**Kick-off: tracked firefighting robot with a mist fan**

Municipal and works fire brigades need to clear smoke and cool fires in tunnels, car parks and warehouses without sending crews in. We will build a remote-controlled tracked robot with a large mist fan that it can raise and aim.

**Performance**
- Air: 100,000 m³/h. Mist: at least 350 L/min with 10 bar at the nozzles.
- Water comes from a fire engine through a Storz 110 (A) hose, at up to 16 bar.
- Fan centre at least 3.5 m above ground. At that height it must aim from 25° below level to 25° above.
- At least 5 km/h. Climbs a 25° slope and clears obstacles 200 mm high.
- At least 2.5 hours at full fan power without refuelling or recharging.

**Size, stowed**
- At most 3.7 m long, 1.9 m wide and 3.0 m high, without the supply hose.
- At most 4.0 t. A crane must be able to lift it, and it must be possible to lash it down.

**Control and safety**
- The operator stands up to 250 m away.
- A stop command or a lost link must halt the robot and hold the fan where it is. No single wiring fault may defeat this.
- Electrics are 24 V, as on the brigades' vehicles.

**Environment**
Soot, mud, kerbs and the robot's own spray.

**Business**
- 12 machines a year.
- Factory cost at most €120,000 each, with all special tooling paid off by the first year's machines.
- We are a special-vehicle builder with our own machining, fabrication, finishing and assembly. Foundries, forges, moulders of plastic and rubber, extruders, sheet and tube formers, gear cutters and electronics houses are within reach, as are the usual suppliers of vehicle and hydraulic units.

## Design

**What the air flow costs**

100,000 m³/h is 27.8 m³/s. Through an outlet of 852 mm bore it leaves at 49 m/s. The jet carries ½ × 1.2 × 27.8 × 49² = 40 kW, so I allow 62 kW at the rotor. The air pushes back with 1.2 × 27.8 × 49 = 1.6 kN and the water adds about 0.3 kN. The boom must hold 2 kN.

**Where the 62 kW comes from**

Batteries for 2.5 hours would hold 155 kWh. At 150 Wh/kg that is about 1 t, a quarter of the permitted mass, before the robot has moved. A 100 kW diesel weighs 396 kg.

Mounting the engine on the fan would put those 396 kg on the boom. I keep it in the hull and send oil to a 25 kg piston motor in the head. The same pump stack drives tracks and boom. The fan at full speed takes 86 kW of the engine, so while the tracks run the controller slows it from 2,600 to 2,000 rpm.

**Raising the fan without a longer robot**

A single arm from a foot 1.25 m up must rise 2.25 m. Within the 3.7 m length, with 0.8 m of barrel ahead of its tilt axis, it can be about 2.7 m long and must lift to 56°. It fits, but the head can hang 2.7 m out from the foot, against 1.8 m with a folded boom, and stows ahead of the tracks. A telescopic mast also fits, but has some 1.6 m of sliding faces in soot and spray.

I choose a Z fold. The lower arm lies along the deck, and its elbow stands 2,030 mm ahead of the foot. The upper arm comes back 1,850 mm and carries the barrel over the tracks. It steps 215 mm sideways to pass the barrel. Foot, elbow and tilt all turn in greased bronze bushes.

**Torque at each boom joint**

I estimate 165 kg for the lower arm, 115 kg for the upper and 230 kg for the head.

- Foot: 510 kg × 9.81 × 2.03 m = 10.2 kN m, and the 2 kN reaction at up to 2.8 m adds 5.6. The 100 mm cylinder pushes 141 kN at 180 bar on a lever of at least 330 mm, which gives 46 kN m.
- Elbow: with the upper arm level and 2 kN acting downward, about 8.9 kN m. The cylinder lifts by pulling, 97 kN on at least 167 mm, or 16 kN m. At 8.9 kN m the arm's box of 6.35 mm S355 sees about 36 MPa in bending.
- Tilt: the jet's reaction passes close to this axis. Imbalance and the rotor's gyroscopic moment remain, against a rated 4 kN m.

Counterbalance valves on the cylinders hold the load. The ends of their strokes are the end stops.

**A rotor on a robot that spins on the spot**

A pivot turn at 2.4 rad/s, with the fan slowed to 2,000 rpm, puts an estimated 580 N m across the rotor's shaft. On the motor's own 32 mm shaft that is 180 MPa, reversing every turn. I add a bought bearing unit with a 50 mm shaft: 47 MPa, keyway ignored. Its maker must confirm the fatigue strength with keyway and shoulder before release. The motor then carries torque only, 228 N m of the 230 it is rated for. As the 62 kW is an allowance, the fan test must include the oil's pressure: above 350 bar, a larger motor is needed, and a larger pump to feed it.

The duct is rolled from 4.76 mm aluminium and welded, so it may be 3 mm out of round. The blade tips get a 7 mm gap.

**Tracks**

Bought rubber belts 330 mm wide run on 17-tooth sprockets with a pitch radius of 243.5 mm. On 25° the 3.4 t robot needs 14.1 kN plus about 1.5 kN of rolling drag. Two final drives rated at 3,000 N m give 24.6 kN. A pivot turn at a friction of 0.7 needs about 2.0 kN m a side.

In reverse, the belt loads the idler with twice the drive's peak pull, 32 kN. The recoil spring is held at 33 kN so that it doesn't give way there.

**Breathing in its own spray**

The lids are bedded on sealing tape, and their only opening is for the air cleaner's intake, mostly under its rain cap. Most of the cooling air enters through louvres that open downward in the four side doors; the rest comes in at the boom's opening in the deck and at the final drives' hoses. Spray can get in there too, and leaves through drains in the belly. The engine's fan pushes 3.5 m³/s through the cooler and out at the nose. A wall across the hull keeps it from going round.

**Water**

The inlet leads through a strainer and a motor valve to a hose up the boom and a ring of 36 swirl nozzles. There is no water pump on board, because the fire engine already gives the pressure. Wetted pipework is stainless steel.

**Making twelve a year**

The cost aim rules out dies and moulds. Hull, arms and track frames are mostly laser-cut plate, bent where needed and welded. This asks for flat blanks and edges set back for fillet welds. Pivot seats are bored in line after welding. Bell, outlet cone and hub caps are spun, since a simple former pays at this number. The rotor is a sand casting in A356-T6 from a pattern, with its bore and tips machined in one set-up. A die for a wheel 1 m across would never be paid off by 12 pieces. Engine, pumps, final drives, cylinders, cooler and shutter curtain are bought.

**Hoses, wires and the stop**

Oil hoses and the sensor cable lie side by side in split guides, with a loop at the elbow. The fan's hoses and the cable enter the barrel through the trunnion's 82.5 mm bore. A trailing control cable 250 m long would snag, so control is by radio.

The stop has two channels. Each passes a radio contact, a contact of the stop button and a controller switch, and drops its own relay. Either relay stops the engine, centres the pumps and closes the spring brakes.

**Assembly and service**

Track frames are built complete, hung on two spigots and bolted on. Cooler and power pack go in through the deck, then tanks and batteries through the side doors. The boom is pinned on, and the head, built on a bench, slides into the upper arm. Control box and radio sit behind the rear shutter. A covered opening reaches each track's grease valve.

**Check against the brief**

The model below can't be released before the buyer has answered the question about air. The answer may change the fan's control, or the engine and cooler, and the model has neither change yet.

- Air: to be tested standing; missed while driving, with about 77,000 m³/h (2,000/2,600). Question to the buyer: is that enough on the move? If not, the controller should slow the fan on slopes and in turns only, to be tested: on the level the tracks take (1.5 + 2) kN × 1.67 m/s = 5.8 kW plus losses, and the full fan leaves 14. Full air on slopes too takes 86 kW for the fan and up to 50 for the tracks, 136 in all, so a larger engine and cooler, with more mass and cost, to be worked out together with their room in the hull.
- Mist: 36 × 12 = 432 L/min at 10 bar by design, to be tested.
- Inlet: Storz 110 met; coupling and valve are rated at 16 bar, while pot, hose and nozzle ring are to be pressure-tested.
- Fan height: met, 4.0 m with both joints raised fully.
- Aim: met, 33° down to 52° up at 3.5 m.
- Size: met, 3.31 × 1.72 × 2.56 m over tow eyes, louvres and bell.
- Mass: 3.4 t estimated, to be weighed.
- Speed: met, 6.0 km/h at the drives' rated speed.
- Slope: drive force met; grip and stability to be tested.
- Obstacles: met between the tracks, with 230 mm under the belly; climbing a 200 mm step to be tested.
- Endurance: about 70 L of fuel at some 22 L/h gives about 3 h, to be tested.
- Range: the radio is rated for 300 m; to be tested in tunnels.
- Stop: two independent channels; fault tests to follow.
- Crane and lashing: four lifting eyes, used with a spreader, and four lashing eyes; proof lift to follow. The most loaded lifting eye carries 15 kN at 26 MPa (two ligaments of 23 × 12.7 mm).
- Soot, mud, kerbs and spray: not shown; the cooler's margin with soot in its fins is to be worked out, then trials follow.
- 24 V: met, by two 12 V batteries in series.
- Cost: not costed; units, material, work and a twelfth of the tooling must first be added up against €120,000. Plate work, spinning, one casting pattern and bought units serve it.

Trade-offs I accept: the boom has no slew, so the tracks aim it sideways. Both boom cylinders have a 25 mm stop tube, though only the elbow's needs it. The two look the same, and if the foot's had none, a swap would let the barrel crush whatever lies on the deck, hands included. For this the foot stops at 43° instead of 45°, which takes 1° off the upward aim at 3.5 m. The elbow may go to its lowest range only for stowing, with foot and tilt at zero. The controller refuses that range otherwise, and holds both at zero while the elbow is in it, or the barrel could come down on the deck. This hazard stays open until the interlock is shown to withstand a single fault; otherwise it needs a second, independent cut-off. Many free plate edges must be dressed by hand before painting.

design.py (build123d, millimetres) builds the pieces and their assembly, and ends with product, the parts list, where each made piece names the folder of its shop programs. Its other words: bodies: what moves as one, the first standing still; joins: how the copies of a body hold; joints: a tree, each at 0 in the pose drawn; stops: copies that meet at the end of a range; loops: pins that close a linkage; couples: gears, screws, belts and cables; springs: their two ends; cables: drawn only; order: each copy with the way it comes from, and how far; show: about six seconds of the product at work; yearly: how many are made in a year; spec: the ratings, loads, sizes and flows of such a product; drives: what moves each axis; tools: tool points with their payload. Part 1 of 7:

FILE: design.py
"""Tracked fire-fighting robot: a diesel-hydraulic crawler that lifts a mist fan on a Z-folding boom."""

import math
from functools import cache

from build123d import *


# ---------------------------------------------------------------- stock and fits
THIN, SKIN, SHEET, PLATE = 1.9, 3.04, 4.76, 6.35  # sheet gauges
THICK, HEAVY, LUG, SLAB = 9.53, 12.7, 19.05, 25.4  # plate
PITCH = {3: 0.5, 6: 1, 8: 1.25, 10: 1.5, 12: 1.75, 16: 2, 20: 2.5}  # ISO 261
CLEAR = {3: 3.2, 6: 6.6, 8: 9, 10: 11, 12: 13.5, 16: 17.5, 20: 22}  # ISO 273
G14_D, G14_PITCH = 13.16, 1.337  # ISO 228 G1/4
G114_D, G114_PITCH = 41.91, 2.309  # ISO 228 G1 1/4
SLIP, SEAM = 0.6, 0.4  # play of a part in a laser-cut hole, and of one that is welded in
RUN = 0.1  # play of a pin in its bush
TIGHT, CLOSE_IN = 0.09, 0.08  # interference of a bush in its boss, and what its bore loses by it
JOURNAL_TIGHT, SEAT_TIGHT = 0.012, 0.025  # ground seats of a wheel bearing: k5 and N6
CLINCH_HOLE = 8.7  # for a self-clinching nut M6
LEAD = 1  # lead-in chamfer
EDGE_BREAK = 0.3  # on the cut edges of plates that a hand meets

# ---------------------------------------------------------------- tracks
TRACK_X, TRACK_W = 685, 330
LINK, LINKS, TEETH = 90, 60, 17  # pitch of the belt's cores
BELT_IN, CARCASS, TREAD = 235, 30, 25
AXLE_Z = BELT_IN + CARCASS + TREAD
WHEELBASE = (LINKS - TEETH) * LINK / 2
SPROCKET_Y = -1030
IDLER_Y = SPROCKET_Y + WHEELBASE
RAIL_X, RAIL_W, RAIL_H = 37, 30, 30  # guide lugs, on which the rollers run
RAIL_L, RAIL_OFF = 68, 12  # the two rows are offset, so that one bridges the other's gaps
TOOTH_R, TOOTH_FOOT, TOOTH_TIP = 261, 42, 16
DRUM_D, DRUM_PCD, DRIVE_PILOT, DRIVE_PCD, DRIVE_BOLTS = 210, 250, 180, 220, 8  # final drive's faces
DRIVE_END, FITTING_L = -160, 45  # the motor's port face, and a hose's nut and ferrule on it
DRIVE_PORTS = {"ahead": (-27, 60, 40), "back": (27, 60, 40), "drain": (-64, 40, 24), "brake": (64, 40, 20), "speed": (0, 30, 15)}  # along, up, across the fitting
DRIVE_NOTCH = (240, 440)  # width and top of the hull's opening for them
FRAME_IN, FRAME_TOP, FRAME_LOW, EAR_R = 80, 470, 165, 45  # track frame
FRAME_OUT = FRAME_IN + HEAVY
WEB_Y, WEB_LOW = 10, 235  # the adjuster's abutment
GUSSET_W, GUSSET_RISE, GUSSET_YS = 56, 146, (-1135, -900, -800, -730)  # above and below the final drive: tip, end of the taper, rear and front of the bridge
FRAME_LID_Z, FRAME_LID_L, FRAME_LID_GAP = AXLE_Z + GUSSET_RISE + LUG, 620, 180  # the top roller stands between two lids
DRIVE_EAR = 170  # half the height of the frame at the final drive
ROLLER_D, ROLLER_L, ROLLER_FLANGE, ROLLER_FLANGE_W = 120, 130, 146, 36
ROLLER_Z = AXLE_Z - BELT_IN + RAIL_H + ROLLER_D / 2
ROLLER_STEP = 3.2 * LINK  # off the belt's pitch: no two rollers meet a lug's end together
ROLLER_YS = [SPROCKET_Y + WHEELBASE / 2 + (k - 2) * ROLLER_STEP for k in range(5)]
TOP_ROLLER = (SPROCKET_Y + 10.5 * LINK, 2 * AXLE_Z - ROLLER_Z)
ROLLERS = [*((y, ROLLER_Z) for y in ROLLER_YS), TOP_ROLLER]
BEARING = (40, 56, 90, 23)  # ISO 15 6308: bore, land, outside, width
WHEEL_BORE, AXLE_D, AXLE_THREAD, ROLLER_SEAT, IDLER_SEAT = 69.85, 47.625, 30, 40, 33
AXLE_END, AXLE_SHORT, SLOT_FLARE = 32, 1, 4  # an axle's ends seat in open slots, and stop short of the plates' outer faces
SHIM, SHIM_D, SHIM_TAB = 0.91, 76, 52  # a wheel goes in with this play at each end; shims, picked to suit the weldment, then fill it
SPACER_TIGHT, AXLE_WASHER_D = 0.04, 60
IDLER_HUB_D, IDLER_HUB_L, IDLER_RIM_W = 120.65, 120, 38.1
YOKE_IN, YOKE_R, YOKE_Y = 66.5, 42, 590
COLLAR_D, COLLAR_L, COLLAR_FLANGE = 50, 15, (76, 8)  # the flanges keep the frame's plates from spreading
NOSE_RIB_YS, NOSE_RIB_W, NOSE_RIB_END, NOSE_RIB_RISE = (290, 450, 680, 975), 55, 12, 58  # ribs above and below the idler's slot take its side load
NOSE_WEB_Y, NOSE_WEB_LOW = 600, 365  # ties the plates over the yoke
RECOIL, TAKE_UP, RELEASE = 25, 25, 55  # the idler gives to a stone, is set forward as the belt grows, and is let back to take it off
# The idler takes twice the belt's pull in reverse: 32 kN at the drive's peak. The spring, 478 N/mm, is held at 33 kN by its tie rod, and gives 45 kN at the stop:
# 630 MPa, where a hot-coiled and preset spring of this wire bears 750 (EN 13906-1).
SPRING_D, SPRING_WIRE, SPRING_L, SPRING_FREE, SPRING_COILS = 135, 27, 380, 450, 9
TIE_END, ADJUSTER_STUD = 31, 42  # of the tie rod, beyond the yoke, and of the stud that passes the web
GREASE_AT, GREASE_W, GREASE_H, GREASE_SCREWS = (115, 280), 100, 70, 136  # access to the adjuster
BEAM, BEAM_R, BEAM_Z, BEAM_YS = 101.6, 12, 395, (-620, 150)  # cross beams
BEAM_BOLTS, BEAM_BOLT_RISE = (170, 54), 10
SPIGOT_D, SPIGOT_L, SPIGOT_NOSE, SPIGOT_STEM, SPIGOT_VENT, SPIGOT_SLOT = 40, 22, 6, 24, 8, 6  # a track frame hangs on two while its bolts go in
BEAM_END = TRACK_X - FRAME_OUT - LUG

# ---------------------------------------------------------------- hull
WIDTH, HULL_X = 1700, 505
HULL_IN = HULL_X - PLATE
REAR, BACK = -1550, -1300  # rear faces of the centre box and of the side housings
SEAM_Y = BACK + PLATE / 2  # butt weld in the hull's side, behind the housing's back
BULKHEAD_Y, FAN_WALL_Y, FOREFOOT_Y, BOW = -1200, 1110, 1250, 1550
FOREFOOT_TOP = 390
DECK, SILL, KEEL = 1170, 310, 230
KEEL_X, CHINE_X, BELLY_R = 370, 445, 10
NOSE_Y, NOSE_Z, CHIN_Z = 1150, 800, 480
NOSE_ANGLE = math.degrees(math.atan2(DECK - NOSE_Z, BOW - NOSE_Y))
NOSE_L = math.hypot(DECK - NOSE_Z, BOW - NOSE_Y)
PASS_YS, PASS_W, PASS_Z, PASS_H = (-290, 880), 340, 880, 400  # openings from hull to housings
DECK_REAR = -1290
HOOD_R, HOOD_Z, HOOD_X, HOOD_LAP = 97, 1065, 468, 40
HOOD_SCREW_XS = (-400, 0, 400)
WINDOW_X, WINDOW_LOW, WINDOW_TOP = 452, 375, 1040  # the shutter's opening
SLAT, SLATS, SLAT_T, SLAT_WALL, SLAT_GAP = 37, 20, 11, 1.3, 8
SLAT_L, END_LOCK, END_LOCK_H, END_LOCK_PLUG = 928, 2, 46, 12  # a lock in each end of every other slat keeps its neighbours in line
BEAD_R, BEAD_PLAY, BEAD_NECK, SLAT_SWING, LOCK_Z, LOCK_D = 2.5, 0.3, 1.6, 45, 14, 8
GUIDE, GUIDE_WALL = 19.05, 3.175
CURTAIN_Y = REAR + PLATE + GUIDE / 2
GUIDE_X, GUIDE_TOP = SLAT_L / 2 + END_LOCK + 1, 960  # the guides' webs and upper ends
FUNNEL_H, FUNNEL_FLARE, FUNNEL_TAB, FUNNEL_SCREWS = 45, (10, 16), (24, 10, 50), 25  # the mouth widens outward and toward the winder
# The rolled curtain is 160 across. From first slat to last it leaves the funnels within 8 degrees of the guides, and a hinge turns 33 degrees on the drum.
WINDER_L, WINDER_R, WINDER_AT, STRAPS = 930, 60, (REAR + HOOD_R, DECK - HOOD_R), 600  # spring shaft of the shutter
WINDER_BOSS = (19.05, 4.76)  # tube: outside, wall
HATCH_X, HATCH_Y = (-240, 460), (-1170, 1100)
LID_LAP, LID_STRIP = 24, 50  # the lids are closed, and bedded on sealing tape; a strip covers their joint
LID_W, LID_L = HATCH_X[1] - HATCH_X[0] + 2 * LID_LAP, (HATCH_Y[1] - HATCH_Y[0]) / 2 + LID_LAP - 1
LID_X = sum(HATCH_X) / 2
LID_YS = [sum(HATCH_Y) / 2 + way * (LID_L / 2 + 1) for way in (-1, 1)]
LID_SCREWS = (LID_W - LID_LAP, LID_L / 2 - 60, 2, 3)
GRILLE_W, GRILLE_L, GRILLE_LAP = 940, 470, 30
GRILLE_SCREWS = (GRILLE_W / 2 - 15, GRILLE_L - GRILLE_LAP, 3, 2)
BUMPER_H, BUMPER_L, BUMPER_Z, TOW_X = 152.4, 1400, 620, 380
REAR_EYE_X, REAR_EYE_D = 300, 36  # the crew tows from behind; these eyes and the two in front only tow and lash the robot
BEARER, BEARER_TOP = 76.2, 430

# ---------------------------------------------------------------- side housings
HOUSING_LOW = 630
HOUSING_FLOOR = HOUSING_LOW + PLATE
HOUSING_W = WIDTH / 2 - HULL_X
HOUSING_KNEE, HOUSING_FRONT, HOUSING_NOSE_Z = 900, 1330, 880
DOOR_YS, DOOR_Z, DOOR_W, DOOR_H, DOOR_LAP, DOOR_R = (-720, 380), 900, 1000, 460, 26, 25
DOOR_SCREWS = (DOOR_W / 2 - 10, DOOR_H + DOOR_LAP, 3, 2)
LOUVRE, LOUVRES = (300, 16, 10), (320, 22, 3, 19)
# A crane lifts the stowed robot by an eye in each housing's rib (15 kN) and one on each housing's nose (2.6 kN). All stand above the centre of gravity;
# a cross spreader 1650 wide keeps the legs outside barrel and boom.
LIFT_RIB_Y, LIFT_RIB_EDGE, LIFT_EYE_D, LIFT_EYE_R, LIFT_EYE_Z, NOSE_EYE = -170, 70, 30, 38, 1208, (1060, 1110)
TAIL_LIGHT_AT, TAIL_LIGHT_SCREWS = (675, 1072), 100
LAMP, LAMP_SCREWS = 115, 136
REAR_LAMP_AT = (685, 790)
SHOULDER_Y, SHOULDER_X, SHOULDER_Z = -1225, (-795, -308), (1472, 1288)
SHOULDER_HOLE, SHOULDER_LAMP_AT = (-540, 1250), (-725, 1297)
SPOT_D, SPOT_AT, SPOT_RISE, SPOT_SCREWS = 140, (760, -1240), 105, 100
FRONT_LAMP_Z = 760
STOP_AT, STOP_SCREWS = (760, -1060), 88
ISOLATOR_AT, ANTENNA_AT = (-740, -60), (-760, -1080)
TANK_L, TANK_W, TANK_H, TANK_LOW, TANK_FOOT = 700, 280, 400, 8, 40  # 75 litres
TANK_X, TANK_YS = 665, (-820, 420)  # oil, fuel
TANK_SCREWS = (180, TANK_L + TANK_FOOT + 8, 2, 2)
NECK_AT, NECK_D, NECK_H, NECK_THREAD = (-80, -275), 88.9, 25, 68  # M68 x 2
TANK_OUTLET_Z, OUTLET_BAR, OUTLET_COLLAR, OUTLET_L, OUTLET_BORE, OUTLET_RELIEF = 75, 44.45, 8, 30, 32, (38, 4.15)  # the oil's suction nipple
BAFFLE_YS, BAFFLE_H, BAFFLE_GAP = ((0,), (-90, 90)), 300, 50  # oil, fuel; the lower corners are cut away
# The fuel is drawn from the middle of the tank's floor, between the baffles: 3 L stay behind on the level, and 10 L keep the tube covered on 30 degrees.
DIP_D, DIP_WALL, DIP_GAP, DIP_SOCKET, DIP_SPIGOT, SPILL_X = 12.7, 1.5, 9, 10, (19, 15), -60
OIL_PROBE_AT, TANK_BOSSES = (-80, 200), (0, 21, 90)  # the oil's temperature; level sensor and drain, at the very bottom: middle, height, apart
NECK_BODY, NECK_PLAY, NECK_SEAL_D = 80, 6, 118  # filter and filler pass the roof with room for the weldments' errors; a foam ring closes the gap
RETURN_HOLE_Y, RETURN_HOLE = -854, 70  # for the return hose and the filter's lead
BATTERY, BATTERY_AT = (175, 278, 190), (-680, 150)  # EN 50342 L3, two side by side
STRAP_W, CUSHION, CUSHION_FITTED = 60, 12, 8  # a foam strip takes up the batteries' height
FUSE_OFF, FUSE_H = 40, 34  # from the post to the lead's stud
BATTERY_WALL_Y, FRONT_LEAD = 410, (-810, 1120)  # shuts the batteries off from the exhaust
SILENCER_AT, STACK_D, STACK_SCREWS = (-680, 600), 76.2, 140
SILENCER_SCREWS, SILENCER_INLET = (150, 220, 2, 2), (160, 180)  # the inlet's reach and height
STACK_PLAY, RAIN_COLLAR_D, RAIN_COLLAR_Z = 7, 108, 12  # the tail pipe stands on the silencer alone, and passes the roof freely under a collar
BELLOWS_D, BELLOWS_L, BELLOWS_ENDS = 92, 150, (50, 60)  # socket and spigot
SHIELD_R, SHIELD_H, SHIELD_SLOTS = 65, 90, 12

# ---------------------------------------------------------------- water
INLET_AT = (-655, 825)
INLET_BORE, INLET_BOLTS = 104, 150  # Storz 110 (A), DIN 14309
INLET_GASKET = (56, 66, 8)  # radii, and thickness before it is squeezed by a fifth
POT_D, POT_WALL, POT_L = 165.1, 4.8, 180
POT_Y, STRAINER_RIM, STRAINER_LUG = BACK + PLATE + HEAVY, PLATE, (16, 2.5)  # the lug keeps the basket from spinning
RISER_D, RISER_WALL, RISER_BEND, RISER_OFF = 60.3, 3.9, 120, 45  # 2 inch pipe
RISER_AT, RISER_TOP, RISER_BOLTS = (INLET_AT[0] + RISER_OFF, -950), 1440, 92
SENSOR_OFF, DRAIN_OFF, G14_STUD = (-40, 30), (0, 66), 12
WATER_HOSE, FEED_HOSE = 50, 130

# ---------------------------------------------------------------- power pack
CRANK_AT = (90, 230, 600)
SAE_PILOT, SAE_BOLTS = 127, 114.5  # SAE J744 C, four bolts
PUMP_YS = (-170, -380, -575, -715)  # travel left, travel right, fan, boom
# Three pairs of captive mounts, under the engine's front, the bell housing and the fan's pump, carry 49, 33 and 18 % of the pack; all stay pressed on 30 degrees.
MOUNT_X, MOUNT_YS, MOUNT_H, MOUNT_BASE, MOUNT_BOLTS, MOUNT_THREAD = 270, (80, 700), 50, (75, 183, 5), 140, 22
CRADLE_Y, CRADLE_BOLTS, FOOT_W, FOOT_END, FOOT_T = PUMP_YS[2], 110, 90, 42, 16
# The engine's own fan draws 3.5 m3/s through the doors' louvres, and pushes it through the cooler and out at the nose: 113 kW warm it by 28 K.
COOLING_FAN_Z, COOLING_FAN_D, COWL_D, COWL_L = 715, 540, 580, 42
COOLER_W, COOLER_H, COOLER_L, COOLER_SCREWS = 860, 610, 180, (800, 350, 2, 2)
COOLER_NECKS = {"water in": (-290, 265, 46), "water out": (-400, -115, 46), "oil in": (400, 115, 46), "oil out": (400, -115, 46),
                "air in": (-395, 250, 63), "air out": (395, 250, 63)}  # across, up, diameter
HEADER_AT, HEADER, HEADER_SCREWS = (100, 1075), (340, 100, 100), 380  # the coolant's highest point, under the engine's lid
VALVES_AT, VALVES_SCREWS = (-40, 950), 330
CLEANER_AT, CLEANER_Z, CLEANER_SCREWS = (325, -1085), 900, 250
BOX_AT, BOX, BOX_WALL, BOX_FLOOR = (-120, 760), (250, 190, 48), 10, 10
REBATE, GASKET_T = (5, 2), 3  # the lid lands on the rim, and squeezes a foam gasket by a third
BOX_EAR, BOX_LID_SCREWS = 18, (234, 174, 2, 2)
GLANDS, GLAND_STEP, GLAND_Z, GLAND_THREAD = 9, 24, 24, 16
BOARD, BOARD_R, BOARD_SCREWS, BOARD_T, BOARD_RISE, BOARD_Y = (206, 120), 4, (98, 110, 3, 2), 1.6, 6, 12
STANDOFF_STUD, STANDOFF_THREAD = 6, 4.5
RADIO_AT, RADIO_SCREWS = (230, 760), 170
SENSOR_SCREWS, HULL_SENSOR_AT = 56, (-350, 760)

# ---------------------------------------------------------------- boom
PIN_D, PIN_L, KEEPER_CUT, PIN_HEAD = 50, 254, 8, 22
KEEPER_W, KEEPER_H, KEEPER_SCREWS = 90, 36, 56  # DIN 15058 pattern
BUSH_D, BUSH_L, BUSH_LIP, PIVOT_LIP, HEAD_LIP = 60, 50, 5, 80, 140
BOSS_D = 101.6  # the seats of all bushes are bored in line once their arm is welded
LOWER_W, UPPER_W = 170, 150
FOOT_BOSS, ELBOW_BOSS, HEAD_BOSS = 180, 159, 170
FOOT_FORK = FOOT_BOSS + 2 * BUSH_LIP + 1
ARM_X = -(HULL_IN - LUG - FOOT_FORK / 2)
FOOT = (-880, 1265)
CHEEK_R = 85
WELL_Y = (-1130, -385)  # opening in the deck under the boom's foot
ELBOW = (2030, 285)  # from the foot
LOWER_LOW, LOWER_TOP, LOWER_CREST, LOWER_END = -80, 120, 200, 2200
LOWER_KNEES = (350, 1200, 1780)  # where its top edge turns
INSET = 6  # of the flange plates, for the fillet welds
UPPER_L, UPPER_H, UPPER_ANGLE = 1850, 180, 28
CRANK, CRANK_YS = 215, (-630, -1250)  # the upper arm steps aside for the barrel
COVER_START = 90
HEAD_BOSS_D, HEAD_BUSH_D = 158.75, 122
TRUNNION_D, TRUNNION_BODY, TRUNNION_BORE, TRUNNION_PILOT = 110, 127, 82.55, 95  # a hose's nut passes beside the other hose
FLANGE, FLANGE_SCREWS, FLANGE_BOLTS = (250, 170, 25), (200, 60, 2, 3), 6  # the bolts stand 40 or more from the spar and the ribs, outside the welds' soft zone
INSERT_D, INSERT_PITCH, INSERT_L = 24, 1.5, 24  # steel threads in the aluminium pad
THRUST_D, THRUST_PCD, THRUST_BORE = 136, 96, 80
BIG = dict(bore=100, rod=56, tube=115, closed=610, pin=40, eye=80, width=57, slot=0, neck=44, base=45, piston=80, stroke=300)
SMALL = dict(bore=63, rod=35, tube=75, closed=541, pin=30, eye=60, width=60, slot=26.5, neck=56, base=22, piston=40, stroke=280)
STOP_TUBE_D, STOP_TUBE_L = 75, 25  # ends the elbow cylinder's stroke with the barrel clear of the deck; the foot's has one too, so that a swap does no harm
LUG_X, LUG_RISE, LUG_R, LUG_TAIL = 29, 70, 42, BEAM / 2
RIB_H = 160  # ribs in the lower arm lead the lugs' load to its webs
LIFT_BASE = (BEAM_YS[0], BEAM_Z + BEAM / 2 + LUG_RISE)
LIFT_EYE = (345, LOWER_LOW + INSET - LUG_RISE)  # from the foot; the cylinder bottoms as the arm settles on its rest
FOLD_BASE = (1285, LOWER_LOW + INSET + THICK + LUG_RISE)  # from the foot
RIB_YS = (LIFT_EYE[0] - LUG_R + LUG / 2, LIFT_EYE[0] + LUG_TAIL - LUG / 2, FOLD_BASE[0] - LUG_TAIL - LUG / 2)
TAIL, TAIL_ANGLE = 230, 47  # the upper arm's lever inside the lower arm
TAIL_EYE = (TAIL * math.sin(math.radians(TAIL_ANGLE)), -TAIL * math.cos(math.radians(TAIL_ANGLE)))
LEVER, TILT_X = 200, -452
LEVER_ACCESS_D = 35  # a socket reaches the trunnion's lower bolts through the lever
EYE_R, EYE_BUSH = 35, (34, 20)  # the tilt cylinder's pins run in wrapped bushes, ISO 3547
ANCHOR = (695 - UPPER_L, 150)  # from the elbow
ACCESS_D = 76
EYE_HEAD, EYE_HEAD_T, EYE_SCREW_R, EYE_SCREW_ANGLE, PULLER_DEPTH = 69, 8, 28, 40, 20  # two screws hold a cylinder's pin fast in its lugs, and an M12 thread draws it
REST_Y, REST_BRACKETS = 600, 60
LOWER_GUIDE_YS, UPPER_GUIDE_YS = (520, 1100), (-420, -1450)  # hose guides
LOWER_SENSOR_AT, UPPER_SENSOR_Y = (750, 10), -220

# ---------------------------------------------------------------- fan head; distances run along the barrel from its tilt axis
BARREL_X, BARREL_ANGLE = 165, -16
DUCT_R, DUCT_YS = 510, (-400, 790)
RIM_R, BELL_L, BELL_LIP = 625, 145, 18
BELL_PROFILE = [(DUCT_R, 0), (DUCT_R + 20, 0), (DUCT_R + 36, BELL_L), (RIM_R - SKIN, BELL_L), (RIM_R - SKIN, BELL_L + BELL_LIP)]
BELL_RADII = (10, 50, 7)
HOOP_RS, HOOP_PCR, HOOP_SCREWS = (540, 613), 604, 8
WIRE, MESH, MESH_RUNS, MESH_R = 3, 33, 33, 556
HUB_R, HUB_L, HUB_WALL, HUB_WEB, HUB_DRAFT, BOSS_RAMP = 190, 110, 12, 12, 1.5, 10
ROTOR_Y, BLADES, TIP_GAP, ROOT_FILLET = -332, 8, 7, 8  # the gap allows for a rolled and welded duct that is 3 out of round
TIP_R = DUCT_R - TIP_GAP
BALANCE_R, BALANCE_HOLE = 150, 6.6  # a hole between each two blades takes balancing weights
BLADE_ROWS = [(HUB_R - 20, 120, 43, 18), (290, 132, 32, 13), (400, 138, 25, 10), (DUCT_R, 140, 20, 7)]  # radius, chord, pitch angle, thickness
ROTOR_BOSS_D, ROTOR_BOSS_L, ROTOR_BORE, ROTOR_PCD, ROTOR_BOLTS = 150, 20, 80, 110, 6
SHAFT_D, SHAFT_L, SHAFT_SHOULDER, KEY = 32, 65, 20, (10, 8, 50)  # DIN 6885 A key
# The rotor runs in a bearing housing of its own. A pivot turn at full speed, 2.4 rad/s, bends its shaft with 580 N m at 2000 rpm: 47 MPa, and 6.5 kN on
# taper bearings 90 apart. The motor's shaft carries torque only.
SPINDLE_D, SPINDLE_BODY, SPINDLE_L, HUB_KEY = 50, 60, 130, (14, 9, 50)  # DIN 6885 A key
HUB_BUSH_L, HUB_BUSH_D, HUB_BUSH_FLANGE = 69, 136, 15
DRUM_YS = (-270, 138)
SPINDLE_Y = DRUM_YS[0] + LUG
MOTOR_Y, MOTOR_L = SPINDLE_Y + SPINDLE_L, 211
CAP_L, POST_L, POST_AF, CAP_WASHER_D = 129, 161, 22.225, 90
CAP_SEAT = PLATE + POST_L + SKIN  # each cap is clamped between two washers, which keep its thin crown off the edge of the post
CAP_PLAY = 3  # round the cast hub and the rolled drum
CAP_PROFILE = [(CLEAR[10] / 2, 0), (110, 0), (HUB_R + CAP_PLAY, 60), (HUB_R + CAP_PLAY, CAP_L)]
CAP_RADII = (150, 70)
VANES, VANE_YS = 7, (-250, 100)  # the spar takes the place of one
SPAR_W, SPAR_H, SPAR_END = 152.4, 101.6, 527
PAD, PAD_R, PAD_SEAT, RIB_Y, RIB_ANGLE = 260, 20, TRUNNION_PILOT + 0.3, 110, 22
OUTLET_R, THROAT_Y, LINER_L = 426, 722, 300
# Liner and throat ring are laid in the open casing. Its halves are strapped round them before any weld, and the roots of their two seams take up the spun girth.
LINER_R = DUCT_R - SEAM / 2
LINER_PROFILE = [(OUTLET_R, 0), (OUTLET_R + 18, 0), (LINER_R - SKIN, LINER_L - 30), (LINER_R - SKIN, LINER_L)]
LINER_RADII = (10, 40)
RING_R, RING, RING_CORNER, NOZZLES = 452, 50.8, 8, 36
CARRIER_RS, CARRIER_PCR, CARRIER_SCREWS = (440, 506), 493, 8
RING_Y = THROAT_Y + THICK + SHEET + RING / 2
SOCKET_D, SOCKET_H, SOCKET_HOLE, SOCKET_SPIGOT = 22.225, 14, 16, 2
NOZZLE_AF, NOZZLE_HEX, NOZZLE_TIP, NOZZLE_THREAD, NOZZLE_STEM = 17.462, 9, 3, 16, 31
CHAMBER, ORIFICE, SWIRL_D, SWIRL_Z = 6.8, 4.6, 3, -19  # a hollow cone of 12 L/min at 10 bar
SWIRL_SPOT_D, SWIRL_SPOT_AT = 4, 4.3  # a spot face gives each port's drill a square start: its diameter, and its floor from the axis
NOZZLE_Y = RING_Y + RING / 2 + SOCKET_H
FEED_D, FEED_WALL, FEED_BEND, FEED_R, FEED_ANGLE, FEED_END, FEED_PORT = 42.4, 3.6, 85, 580, 150, -60, 32  # DN 32 pipe, threaded R 1 1/4 for the hose's union
STAY_Y = 40

# ---------------------------------------------------------------- frames of the links, as they stand
LOWER = Pos(ARM_X, *FOOT)
UPPER = LOWER * Pos(0, *ELBOW) * Rot(-UPPER_ANGLE, 0, 0)
HEAD = UPPER * Pos(-CRANK, -UPPER_L, 0)
BARREL = Pos(BARREL_X, HEAD.position.Y, HEAD.position.Z) * Rot(BARREL_ANGLE, 0, 0)
DUCT = BARREL * Rot(-90, 0, 0)  # z runs with the air
NOSE = Pos(0, (NOSE_Y + BOW) / 2, (DECK + NOSE_Z) / 2) * Rot(-NOSE_ANGLE, 0, 0)
PAD_X = BARREL_X - SPAR_END - SLAB
HEAD_X = ARM_X - CRANK
TRUNNION_SHOULDER = PAD_X - HEAD_X - HEAD_BOSS / 2 - BUSH_LIP - 0.3
TRUNNION_L = TRUNNION_SHOULDER + HEAD_BOSS + 2 * BUSH_LIP + 0.6
UP = (Align.CENTER, Align.CENTER, Align.MIN)
DOWN = (Align.CENTER, Align.CENTER, Align.MAX)
TO_RIGHT, TO_LEFT, TO_FRONT, TO_REAR, TO_FLOOR = Rot(0, 90, 0), Rot(0, -90, 0), Rot(-90, 0, 0), Rot(90, 0, 0), Rot(180, 0, 0)  # where a piece's z points


# ---------------------------------------------------------------- sections and cutters that many pieces share
def strip(plane, points, thickness, radii):
    """Section of a bent or spun sheet: one face runs through the points, the metal lies to their left. Radii are those inside the bends."""
    near = [Vector(*p) for p in points]
    ways = [(b - a).normalized() for a, b in zip(near, near[1:])]
    lefts = [Vector(-w.Y, w.X) for w in ways]
    far = [p + (a + b) * (thickness / (1 + a.dot(b))) for p, a, b in zip(near, [lefts[0], *lefts], [*lefts, lefts[-1]])]
    radii = radii if isinstance(radii, tuple) else (radii,) * len(near)
    with BuildSketch(plane) as section:
        Polygon(*near, *far[::-1], align=None)
        for k, radius in zip(range(1, len(near) - 1), radii):
            inner, outer = (far, near) if ways[k - 1].cross(ways[k]).Z > 0 else (near, far)
            fillet(section.vertices().sort_by_distance(inner[k])[0], radius)
            fillet(section.vertices().sort_by_distance(outer[k])[0], radius + thickness)
    return section.sketch


def outline(corners):
    """A plate's outline through corners (u, v) or (u, v, radius)."""
    with BuildSketch() as shape:
        Polygon(*[c[:2] for c in corners], align=None)
        for u, v, radius in (c for c in corners if len(c) == 3):
            fillet(shape.vertices().sort_by_distance((u, v, 0))[0], radius)
    return shape.sketch


def link_outline(near_r, far_r, length):
    """Two circles, the second at (length, 0), and their tangents."""
    sine = (near_r - far_r) / length
    cosine = math.sqrt(1 - sine * sine)
    a, b = (near_r * sine, near_r * cosine), (length + far_r * sine, far_r * cosine)
    with BuildSketch() as shape:
        with BuildLine():
            Line(a, b)
            ThreePointArc(b, (length + far_r, 0), (b[0], -b[1]))
            Line((b[0], -b[1]), (a[0], -a[1]))
            ThreePointArc((a[0], -a[1]), (-near_r, 0), a)
        make_face()
    return shape.sketch


def sector(inner_r, outer_r, middle, angle, start, end):
    """A piece of a tube's wall about z: a window with the square edges that a cut in the flat leaves."""
    with BuildPart() as piece:
        with BuildSketch(Plane.XZ.rotated((0, 0, middle - angle / 2))):
            Polygon((inner_r, start), (outer_r, start), (outer_r, end), (inner_r, end), align=None)
        revolve(axis=Axis.Z, revolution_arc=angle)
    return piece.part


def tapped(d, depth):
    """A blind tapped hole down from z = 0, with the drill's run-out below the thread."""
    with BuildPart() as hole:
        Cylinder(d / 2, depth, align=DOWN)
        Cylinder(round(d - PITCH[d], 1) / 2, depth + 3 * PITCH[d], align=DOWN)
    return hole.part


def rims(builder, z, *diameters):
    """The circular edges of these diameters at height z."""
    circles = builder.edges().filter_by(GeomType.CIRCLE).filter_by_position(Axis.Z, z - 0.01, z + 0.01)
    return [e for e in circles if any(abs(2 * e.radius - d) < 0.005 for d in diameters)]


def grid(pattern):
    """The places of a rectangular screw pattern (step x, step y, count x, count y)."""
    step_x, step_y, count_x, count_y = pattern
    return [((i - (count_x - 1) / 2) * step_x, (j - (count_y - 1) / 2) * step_y) for i in range(count_x) for j in range(count_y)]


def circle(radius, count, start=0.0):
    """The places of a bolt circle."""
    return [polar(radius, start + 360 * k / count) for k in range(count)]


def polar(radius, angle):
    return radius * math.cos(math.radians(angle)), radius * math.sin(math.radians(angle))


def square(side):
    return grid((side, side, 2, 2))


def pair(apart):
    return grid((apart, 0, 2, 1))


def beside(x, y, apart):
    return [(x + u, y) for u, _ in pair(apart)]


def above_and_below(x, y, apart):
    return [(x, y + u) for u, _ in pair(apart)]


# ================================================================ undercarriage
def on_belt(links):
    """The place that lies so many pitches along the belt from under the sprocket; its z points outward."""
    run, turn = links * LINK, TEETH * LINK / 2
    if run <= WHEELBASE:
        return Pos(0, run, 0) * Rot(180, 0, 0)
    if run <= WHEELBASE + turn:
        return Pos(0, WHEELBASE, 0) * Rot(180 + 180 * (run - WHEELBASE) / turn, 0, 0)
    if run <= 2 * WHEELBASE + turn:
        return Pos(0, 2 * WHEELBASE + turn - run, 0)
    return Rot(180 * (run - 2 * WHEELBASE - turn) / turn, 0, 0)


@cache
def make_track():
    with BuildPart() as bar:  # a tread bar: it runs out at one shoulder
        with BuildSketch(Plane.XY.offset(BELT_IN + CARCASS - 4)):
            with Locations((TRACK_W / 8 - 1, 0)):
                Rectangle(TRACK_W * 3 / 4, 52)
        with BuildSketch(Plane.XY.offset(AXLE_Z)):
            with Locations((TRACK_W / 8 - 13, 0)):
                Rectangle(TRACK_W * 3 / 4 - 40, 36)
        loft(ruled=True)
    with BuildPart() as lug:
        with BuildSketch(Plane.YZ):
            with Locations((RAIL_OFF, 0)):
                Polygon((-RAIL_L / 2 - 8, BELT_IN + 2), (RAIL_L / 2 + 8, BELT_IN + 2), (RAIL_L / 2, BELT_IN - RAIL_H), (-RAIL_L / 2, BELT_IN - RAIL_H), align=None)
        extrude(amount=RAIL_W / 2, both=True)
    with BuildPart() as belt:
        with BuildSketch(Plane.YZ):
            with Locations((WHEELBASE / 2, 0)):
                SlotCenterToCenter(WHEELBASE, 2 * (BELT_IN + CARCASS))
                SlotCenterToCenter(WHEELBASE, 2 * BELT_IN, mode=Mode.SUBTRACT)
        extrude(amount=TRACK_W / 2, both=True)
        with Locations([on_belt(k) * Pos(0, 0, BELT_IN + CARCASS / 2) for k in range(LINKS)]):
            Box(SLAB + 8, TOOTH_FOOT + 4, CARCASS + 8, mode=Mode.SUBTRACT)  # for the sprocket's teeth
        with Locations([on_belt(k + 0.5) * Rot(0, 0, 180 * k) for k in range(LINKS)]):
            add(bar.part)
        with Locations([on_belt(k + 0.5) * Rot(0, 0, turn) * Pos(RAIL_X, 0, 0) for k in range(LINKS) for turn in (0, 180)]):
            add(lug.part)
    return belt.part


def axle_slot(depth):
    """An axle's seat on the origin; it opens toward -y, and flares where it leaves the plate."""
    half = (AXLE_END + SLIP) / 2
    with BuildSketch() as slot:
        Circle(half)
        Polygon((half, 0), (-half, 0), (-half, 12 - depth), (-half - SLOT_FLARE, -depth), (half + SLOT_FLARE, -depth), (half, 12 - depth), align=None)
    return slot.sketch


def frame_plate_sketch(rear):
    """What both plates of a track frame share: the scalloped lower edge and the slots of the axles."""
    corners = [*rear, (GUSSET_YS[3] + 10, AXLE_Z - DRIVE_EAR, 10), (GUSSET_YS[3] + 30, FRAME_LOW, 10),
               (IDLER_Y - 200, FRAME_LOW, 100), (IDLER_Y + 95, AXLE_Z - 80, 60), (IDLER_Y + 95, AXLE_Z + 80, 60), (IDLER_Y - 200, FRAME_TOP, 100)]
    with BuildSketch() as plate:
        add(outline(corners))
        with Locations([(y, ROLLER_Z) for y in ROLLER_YS]):
            Circle(EAR_R)
            add(axle_slot(EAR_R), mode=Mode.SUBTRACT)
        with Locations(Pos(*TOP_ROLLER) * Rot(0, 0, 180)):
            add(axle_slot(FRAME_TOP - TOP_ROLLER[1]), mode=Mode.SUBTRACT)
        with Locations((IDLER_Y + (TAKE_UP - RELEASE) / 2, AXLE_Z)):
            SlotCenterToCenter(TAKE_UP + RELEASE, COLLAR_D + SLIP, mode=Mode.SUBTRACT)
    return plate.sketch


def beam_bolt_places():
    return [(y + u, BEAM_Z + BEAM_BOLT_RISE + v) for y in BEAM_YS for u, v in grid((*BEAM_BOLTS, 2, 2))]


@cache
def make_inner_frame_plate():
    rear = [(GUSSET_YS[0] - 10, FRAME_TOP, 20), (SPROCKET_Y - 160, AXLE_Z + 50, 100), (SPROCKET_Y - 160, AXLE_Z - 50, 100), (GUSSET_YS[0] - 10, AXLE_Z - DRIVE_EAR, 20)]
    with BuildPart() as plate:
        with BuildSketch(Plane.YZ):
            add(frame_plate_sketch(rear))
            with Locations((SPROCKET_Y, AXLE_Z)):
                Circle((DRIVE_PILOT + SLIP) / 2, mode=Mode.SUBTRACT)  # finds the final drive's pilot; the bolts carry it
                with Locations(circle(DRIVE_PCD / 2, DRIVE_BOLTS, 22.5)):
                    Circle(CLEAR[16] / 2, mode=Mode.SUBTRACT)
            with Locations(beam_bolt_places()):
                Circle(CLEAR[16] / 2, mode=Mode.SUBTRACT)
            with Locations((BEAM_YS[0], BEAM_Z)):
                Circle((SPIGOT_D + SLIP) / 2, mode=Mode.SUBTRACT)
            with Locations((BEAM_YS[1], BEAM_Z)):
                SlotCenterToCenter(SPIGOT_SLOT, SPIGOT_D + SLIP, mode=Mode.SUBTRACT)
        extrude(amount=HEAVY / 2, both=True)
    return plate.part


@cache
def make_outer_frame_plate():
    edge = SPROCKET_Y + TOOTH_R + 4
    with BuildPart() as plate:
        with BuildSketch(Plane.YZ):
            add(frame_plate_sketch([(edge - 40, FRAME_TOP, 10), (edge, AXLE_Z + 70, 200), (edge, AXLE_Z - 70, 200), (edge - 40, AXLE_Z - DRIVE_EAR, 10)]))
            with Locations(beam_bolt_places()):
                Circle(19, mode=Mode.SUBTRACT)  # a socket reaches the beam bolts
            with Locations(GREASE_AT):
                RectangleRounded(GREASE_W, GREASE_H, 15, mode=Mode.SUBTRACT)
                with Locations(pair(GREASE_SCREWS)):
                    Circle(8 / 2, mode=Mode.SUBTRACT)
        extrude(amount=HEAVY / 2, both=True)
    return plate.part


@cache
def make_frame_top():
    with BuildPart() as plate:
        with BuildSketch():
            Rectangle(2 * FRAME_IN, FRAME_LID_L)
        extrude(amount=THICK)
    return plate.part


@cache
def make_frame_web():
    with BuildPart() as web:
        with BuildSketch(Plane.XZ):
            with Locations((0, (WEB_LOW + FRAME_LID_Z) / 2 - AXLE_Z)):
                Rectangle(2 * FRAME_IN, FRAME_LID_Z - WEB_LOW)
            Circle(CLEAR[20] / 2, mode=Mode.SUBTRACT)  # for the adjuster's stud
        extrude(amount=-LUG)
    return web.part


@cache
def make_nose_rib():
    """Stands on a frame plate's outer face, x = 0."""
    tail, start, end, tip = NOSE_RIB_YS
    with BuildPart() as rib:
        with BuildSketch():
            add(outline([(0, tail), (NOSE_RIB_END, tail), (NOSE_RIB_W, start, 200), (NOSE_RIB_W, end, 200), (NOSE_RIB_END, tip), (0, tip)]))
        extrude(amount=HEAVY / 2, both=True)
    return rib.part


@cache
def make_nose_web():
    with BuildPart() as web:
        with BuildSketch(Plane.XZ):
            Rectangle(2 * FRAME_IN, FRAME_LID_Z - NOSE_WEB_LOW, align=(Align.CENTER, Align.MIN))
        extrude(amount=-HEAVY)
    return web.part


@cache
def make_drive_gusset():
    """With the inner plate, two of them make a channel round the final drive, and tie it to the outer plate. +x is outward."""
    tip, taper, rear, front = GUSSET_YS
    edge = GUSSET_W - FRAME_IN
    with BuildPart() as gusset:
        with BuildSketch():
            add(outline([(-FRAME_IN, tip), (20 - FRAME_IN, tip), (edge, taper, 200), (edge, rear, 20), (FRAME_IN, rear), (FRAME_IN, front), (-FRAME_IN, front)]))
        extrude(amount=LUG / 2, both=True)
    return gusset.part


@cache
def make_rear_web():
    with BuildPart() as web:
        with BuildSketch(Plane.XZ):
            Rectangle(2 * FRAME_IN, 2 * GUSSET_RISE)
        extrude(amount=HEAVY)
    return web.part


@cache
def make_grease_cover():
    with BuildPart() as cover:
        with BuildSketch():
            RectangleRounded(GREASE_SCREWS + 26, GREASE_H + 24, 12)
            with Locations(pair(GREASE_SCREWS)):
                Circle(CLEAR[8] / 2, mode=Mode.SUBTRACT)
        extrude(amount=SKIN)
    return cover.part


@cache
def make_travel_motor():
    """The fixed half of a final drive: piston motor, brake, valve cover and spindle, with the hoses' ends. Its z points outward, its y up."""
    with BuildPart() as motor:
        with Locations((0, 0, DRIVE_END)):
            Cylinder(DRIVE_PILOT / 2, -FRAME_IN - DRIVE_END, align=UP)
        chamfer(rims(motor, DRIVE_END, DRIVE_PILOT), 2)
        for u, v, d in DRIVE_PORTS.values():
            with Locations((u, v, DRIVE_END)):
                Cylinder(d / 2, FITTING_L, align=DOWN)
        with Locations((0, 0, -FRAME_IN)):
            Cylinder(128, 23, align=UP)
            Cylinder(60, 150, align=UP)
            with Locations(circle(DRIVE_PCD / 2, DRIVE_BOLTS, 22.5)):
                Cylinder(16 / 2, 23, align=UP, mode=Mode.SUBTRACT)
        with Locations((0, 0, 70)):
            Cylinder(75, 12, align=UP)  # the nut that holds the two taper bearings
    return motor.part


@cache
def make_travel_drum():
    """The turning half: ring gear, two planetary stages and cover."""
    with BuildPart() as drum:
        with Locations((0, 0, -55)):
            Cylinder(DRUM_D / 2, 175, align=UP)
        chamfer(rims(drum, 120, DRUM_D), 8)
        with Locations((0, 0, -SLAB / 2)):
            Cylinder(140, 20, align=DOWN)
            with Locations(circle(DRUM_PCD / 2, DRIVE_BOLTS, 22.5)):
                Cylinder(16 / 2, 20, align=DOWN, mode=Mode.SUBTRACT)
        with Locations((0, 0, -55)):
            Cylinder(60.05, 125, align=UP, mode=Mode.SUBTRACT)
        with Locations((0, 0, 69.9)):
            Cylinder(76, 12.2, align=UP, mode=Mode.SUBTRACT)
        with Locations((0, 0, 120)):
            Cylinder(86, 3, align=DOWN, mode=Mode.SUBTRACT)
            with Locations(pair(110)):
                Cylinder(11, 6)  # oil plugs
            Cylinder(30, 12)  # this cap, turned over, pushes the sun gear out of mesh: the robot can then be towed
    return drum.part


@cache
def make_sprocket():
    with BuildPart() as sprocket:
        with BuildSketch():
            Circle(BELT_IN)
            with PolarLocations(0, TEETH):
                add(outline([(BELT_IN - 4, -TOOTH_FOOT / 2), (TOOTH_R, -TOOTH_TIP / 2, 6), (TOOTH_R, TOOTH_TIP / 2, 6), (BELT_IN - 4, TOOTH_FOOT / 2)]))
            Circle((DRUM_D + SLIP) / 2, mode=Mode.SUBTRACT)
            with Locations(circle(DRUM_PCD / 2, DRIVE_BOLTS, 22.5)):
                Circle(CLEAR[16] / 2, mode=Mode.SUBTRACT)
            with Locations(circle(182, DRIVE_BOLTS)):
                Circle(26, mode=Mode.SUBTRACT)  # mud falls through
        extrude(amount=SLAB / 2, both=True)
    return sprocket.part


@cache
def make_roller():
    outside = BEARING[2] - SEAT_TIGHT
    with BuildPart() as roller:
        Cylinder(ROLLER_D / 2, ROLLER_L)
        Cylinder(ROLLER_FLANGE / 2, ROLLER_FLANGE_W)  # runs between the belt's lugs
        Hole(WHEEL_BORE / 2)
        for way in (1, -1):
            with Locations(Plane.XY.offset(way * ROLLER_SEAT)):
                Cylinder(outside / 2, ROLLER_L, align=UP if way > 0 else DOWN, mode=Mode.SUBTRACT)
            chamfer(rims(roller, way * ROLLER_FLANGE_W / 2, ROLLER_FLANGE), 6)
            chamfer(rims(roller, way * ROLLER_L / 2, ROLLER_D), 3)
            chamfer(rims(roller, way * ROLLER_L / 2, outside), LEAD)
    return roller.part


def axle(seat, inside):
    """Between two plates whose inner faces stand at +-inside."""
    journal, shoulder, half = BEARING[0] + JOURNAL_TIGHT, inside - SHIM - AXLE_SHORT, inside + HEAVY - AXLE_SHORT
    with BuildPart() as shaft:
        Cylinder(AXLE_END / 2, 2 * half)
        Cylinder(journal / 2, 2 * shoulder)
        Cylinder(AXLE_D / 2, 2 * seat)
        chamfer([edge for way in (1, -1) for edge in rims(shaft, way * half, AXLE_END) + rims(shaft, way * shoulder, journal)], LEAD)
        with Locations(Pos(0, 0, half), Pos(0, 0, -half) * TO_FLOOR):
            add(tapped(16, AXLE_THREAD), mode=Mode.SUBTRACT)
    return shaft.part


@cache
def make_roller_axle():
    return axle(ROLLER_SEAT, FRAME_IN)


@cache
def make_idler_axle():
    return axle(IDLER_SEAT, YOKE_IN)


SPACER_BORE = BEARING[0] + JOURNAL_TIGHT - SPACER_TIGHT


def dirt_shield(length):
    """Pressed on behind a bearing, it spaces the inner ring from the frame; its rim nearly closes the bore."""
    _, land, outside, _ = BEARING
    with BuildPart() as shield:
        Cylinder(land / 2 - 0.5, length, align=UP)
        with Locations((0, 0, 1.5)):
            Cylinder(outside / 2 - 1, length - 1.5, align=UP)
        Hole(SPACER_BORE / 2)
        chamfer(rims(shield, 0, SPACER_BORE) + rims(shield, length, SPACER_BORE), 0.5)
        chamfer(rims(shield, length, outside - 2), 2 * LEAD)
    return shield.part


@cache
def make_roller_spacer():
    return dirt_shield(FRAME_IN - SHIM - ROLLER_SEAT - BEARING[3])


@cache
def make_idler_spacer():
    return dirt_shield(YOKE_IN - SHIM - IDLER_SEAT - BEARING[3])


@cache
def make_axle_shim():
    """Forks over the axle; it is pushed in by its tab, which lies toward -y."""
    with BuildPart() as shim:
        with BuildSketch():
            Circle(SHIM_D / 2)
            RectangleRounded(AXLE_END, SHIM_TAB, 4, align=(Align.CENTER, Align.MAX))
            with Locations(Rot(0, 0, 180)):
                add(axle_slot(SHIM_D / 2), mode=Mode.SUBTRACT)
        extrude(amount=SHIM)
    return shim.part


@cache
def make_axle_washer():
    with BuildPart() as washer:
        Cylinder(AXLE_WASHER_D / 2, THICK, align=UP)
        Hole(CLEAR[16] / 2)
    return washer.part


@cache
def make_inner_ring():
    bore, land, _, width = BEARING
    with BuildPart() as ring:
        Cylinder(land / 2, width, align=UP)
        Hole(bore / 2)
        chamfer(rims(ring, 0, bore) + rims(ring, width, bore), 0.6)
    return ring.part


@cache
def make_outer_ring():
    """With the balls and both seals."""
    _, land, outside, width = BEARING
    with BuildPart() as ring:
        Cylinder(outside / 2, width, align=UP)
        Hole(land / 2 + 0.1)
        chamfer(rims(ring, 0, outside) + rims(ring, width, outside), 0.6)
    return ring.part


@cache
def make_idler_disc():
    with BuildPart() as disc:
        with BuildSketch():
            Circle(BELT_IN)
            Circle((IDLER_HUB_D + SEAM) / 2, mode=Mode.SUBTRACT)
            with Locations(circle(130, 6)):
                Circle(42, mode=Mode.SUBTRACT)
        extrude(amount=SLAB / 2, both=True)
    return disc.part


@cache
def make_idler_rim():
    with BuildPart() as rim:
        Cylinder(BELT_IN - RAIL_H, IDLER_RIM_W)
        Hole(BELT_IN - RAIL_H - HEAVY)
    return rim.part


@cache
def make_idler_hub():
    outside = BEARING[2] - SEAT_TIGHT
    with BuildPart() as hub:
        Cylinder(IDLER_HUB_D / 2, IDLER_HUB_L)
        Hole(WHEEL_BORE / 2)
        for way in (1, -1):
            with Locations(Plane.XY.offset(way * IDLER_SEAT)):
                Cylinder(outside / 2, IDLER_HUB_L, align=UP if way > 0 else DOWN, mode=Mode.SUBTRACT)
            chamfer(rims(hub, way * IDLER_HUB_L / 2, IDLER_HUB_D, outside), LEAD)
    return hub.part


@cache
def make_yoke_bar():
    back = YOKE_Y + LUG - IDLER_Y
    with BuildPart() as bar:
        with BuildSketch(Plane.YZ):
            add(outline([(back, -YOKE_R), (YOKE_R, -YOKE_R, 12), (YOKE_R, YOKE_R, 12), (back, YOKE_R)]))
            with Locations(Rot(0, 0, 90)):
                add(axle_slot(YOKE_R), mode=Mode.SUBTRACT)  # the belt pulls the axle into its seat
        extrude(amount=HEAVY / 2, both=True)
    return bar.part


@cache
def make_yoke_plate():
    with BuildPart() as plate:
        with BuildSketch(Plane.XZ):
            RectangleRounded(2 * (YOKE_IN + HEAVY), SPRING_D, 4)
            Circle((20 + SLIP) / 2, mode=Mode.SUBTRACT)  # slides on the adjuster's tie rod
        extrude(amount=-LUG)
    return plate.part


@cache
def make_slide_collar():
    rim, thickness = COLLAR_FLANGE
    with BuildPart() as collar:
        Cylinder(COLLAR_D / 2, COLLAR_L, align=UP)
        with Locations((0, 0, COLLAR_L)):
            Cylinder(rim / 2, thickness, align=UP)
        Hole(CLEAR[16] / 2)
        chamfer(rims(collar, 0, COLLAR_D) + rims(collar, COLLAR_L + thickness, rim), LEAD)
    return collar.part


@cache
def make_recoil_spring():
    with BuildPart() as spring:
        Cylinder(SPRING_D / 2, SPRING_L, align=UP)
        Hole(SPRING_D / 2 - SPRING_WIRE)
    return spring.part


ADJUSTER_SEAT = YOKE_Y - SPRING_L - WEB_Y - LUG


@cache
def make_track_adjuster():
    """Grease cylinder with spring seat, guide and tie rod, along z from the web. A bench press closes the spring between seat and yoke while the nuts go on."""
    with BuildPart() as adjuster:
        Cylinder(10, ADJUSTER_STUD, align=DOWN)
        Cylinder(38, ADJUSTER_SEAT - 15 - RELEASE, align=UP)
        Cylinder(25, ADJUSTER_SEAT, align=UP)
        with Locations((0, 0, ADJUSTER_SEAT)):
            Cylinder(SPRING_D / 2, 15, align=DOWN)
            Cylinder(SPRING_D / 2 - SPRING_WIRE - 2, SPRING_L - RECOIL, align=UP)
            Cylinder(10, SPRING_L + LUG + TIE_END, align=UP)
        with Locations(Pos(0, 0, GREASE_AT[0] - WEB_Y - LUG) * TO_RIGHT):
            Cylinder(9, 42, align=UP)  # grease valve
            Cylinder(3.2, 50, align=UP)
    return adjuster.part

# ================================================================ hull
@cache
def make_hull_side():
    (aft, _), (fore, _) = beside(SPROCKET_Y, 0, DRIVE_NOTCH[0])
    notch = [(aft, SILL), (aft, DRIVE_NOTCH[1], 40), (fore, DRIVE_NOTCH[1], 40), (fore, SILL)]  # a spanner reaches the travel motor's hoses
    with BuildPart() as side:
        with BuildSketch(Plane.YZ):
            add(outline([(SEAM_Y, SILL), *notch, (FOREFOOT_Y, SILL), (BOW, CHIN_Z, 20), (BOW, NOSE_Z, 20), (NOSE_Y, DECK, 40), (SEAM_Y, DECK)]))
            with Locations([(y, BEAM_Z - SEAM / 2) for y in BEAM_YS]):
                RectangleRounded(BEAM + SEAM, BEAM + SEAM, BEAM_R, mode=Mode.SUBTRACT)  # it stands on the beams
            with Locations([(y, PASS_Z) for y in PASS_YS]):
                RectangleRounded(PASS_W, PASS_H, 40, mode=Mode.SUBTRACT)
        extrude(amount=PLATE / 2, both=True)
    return side.part


@cache
def make_bay_side():
    with BuildPart() as side:
        with BuildSketch(Plane.YZ):
            add(outline([(REAR, SILL), (SEAM_Y, SILL), (SEAM_Y, DECK), (REAR, DECK, HOOD_R)]))
            with Locations(WINDER_AT):
                Circle(CLEAR[8] / 2, mode=Mode.SUBTRACT)
        extrude(amount=PLATE / 2, both=True)
    return side.part


def keel_line(x):
    return [(-x, SILL - PLATE), (-CHINE_X, SILL - PLATE), (-KEEL_X, KEEL), (KEEL_X, KEEL), (CHINE_X, SILL - PLATE), (x, SILL - PLATE)]


@cache
def make_belly():
    with BuildPart() as belly:
        extrude(strip(Plane.XZ.offset(-BULKHEAD_Y - PLATE), keel_line(HULL_X), PLATE, BELLY_R), amount=FOREFOOT_Y - BULKHEAD_Y - PLATE, dir=(0, 1, 0))
        with Locations([(0, y, KEEL) for y in (-900, 700, (FAN_WALL_Y + FOREFOOT_Y) / 2)]):
            Hole(20)  # drains
    return belly.part


def box_ear_places():
    return [(BOX_AT[0] + u, BOX_AT[1] + v) for u, v in grid((BOX[0] + BOX_EAR, BOX[1] - 60, 2, 2))]


HARNESS_HOLE, HARNESS_SLOT = (BOX_AT[0], 480), (280, 60, 20)


@cache
def make_bulkhead():
    with BuildPart() as wall:
        with BuildSketch(Plane.XZ):
            Polygon(*keel_line(HULL_IN), (HULL_IN, DECK - PLATE), (-HULL_IN, DECK - PLATE), align=None)
            with Locations(HARNESS_HOLE):
                RectangleRounded(*HARNESS_SLOT, mode=Mode.SUBTRACT)
            with Locations(box_ear_places() + beside(*RADIO_AT, RADIO_SCREWS) + beside(*HULL_SENSOR_AT, SENSOR_SCREWS) + beside(CLEANER_AT[0], CLEANER_Z, CLEANER_SCREWS)):
                Circle(6 / 2, mode=Mode.SUBTRACT)
            with Locations(beside(*VALVES_AT, VALVES_SCREWS)):
                Circle(CLEAR[8] / 2, mode=Mode.SUBTRACT)
        extrude(amount=-PLATE)
    return wall.part


@cache
def make_forefoot():
    with BuildPart() as wall:
        with BuildSketch(Plane.XZ):
            Polygon(*keel_line(HULL_IN), (HULL_IN, FOREFOOT_TOP), (-HULL_IN, FOREFOOT_TOP), align=None)
        extrude(amount=-PLATE)
    return wall.part


@cache
def make_fan_wall():
    """Closes the hull's whole section, so that no air gets round the cooler."""
    with BuildPart() as wall:
        with BuildSketch(Plane.XZ):
            Polygon(*((x, z + PLATE / 2) for x, z in keel_line(HULL_IN)), (HULL_IN, DECK - PLATE), (-HULL_IN, DECK - PLATE), align=None)
            add(strip(Plane.XY, keel_line(HULL_X), PLATE, BELLY_R), mode=Mode.SUBTRACT)
            with Locations((0, COOLING_FAN_Z)):
                with Locations((CRANK_AT[0], 0)):
                    Circle(COWL_D / 2 + 3, mode=Mode.SUBTRACT)
                for x, z, d in COOLER_NECKS.values():
                    with Locations((x, z)):
                        Circle(d / 2 + 5, mode=Mode.SUBTRACT)
                with Locations(grid(COOLER_SCREWS)):
                    Circle(CLEAR[10] / 2, mode=Mode.SUBTRACT)
            with Locations(beside(*HEADER_AT, HEADER_SCREWS)):
                Circle(8 / 2, mode=Mode.SUBTRACT)
        extrude(amount=-PLATE)
    return wall.part


@cache
def make_bay_floor():
    with BuildPart() as floor:
        with BuildSketch():
            Rectangle(2 * HULL_IN, BULKHEAD_Y - REAR - PLATE, align=(Align.CENTER, Align.MIN))
            with Locations([(u, 150) for u, _ in pair(700)]):
                Circle(10, mode=Mode.SUBTRACT)  # drains
        extrude(amount=PLATE)
    return floor.part


def funnel_screw_places(way):
    return above_and_below(way * (GUIDE_X + GUIDE_WALL + 1 + FUNNEL_TAB[0] / 2), GUIDE_TOP - FUNNEL_TAB[2] / 2, FUNNEL_SCREWS)


@cache
def make_rear_frame():
    with BuildPart() as frame:
        with BuildSketch(Plane.XZ):
            with Locations((0, SILL)):
                Rectangle(2 * HULL_IN, HOOD_Z - SILL, align=(Align.CENTER, Align.MIN))
            with Locations((0, (WINDOW_LOW + WINDOW_TOP) / 2)):
                RectangleRounded(2 * WINDOW_X, WINDOW_TOP - WINDOW_LOW, 6, mode=Mode.SUBTRACT)
            with Locations([*((x, WINDOW_TOP + 12) for x in HOOD_SCREW_XS), (0, SILL + PLATE + LOCK_Z), *funnel_screw_places(-1), *funnel_screw_places(1)]):
                Circle(6 / 2, mode=Mode.SUBTRACT)
        extrude(amount=-PLATE)
    return frame.part


@cache
def make_corner_strip():
    with BuildPart() as corner:
        extrude(strip(Plane.YZ, [(DECK_REAR, DECK), (REAR, DECK), (REAR, HOOD_Z)], SHEET, HOOD_R - SHEET), amount=(HULL_IN - HOOD_X) / 2, both=True)
    return corner.part


def lid_screw_places():
    return [(LID_X + u, y + v) for y in LID_YS for u, v in grid(LID_SCREWS)]
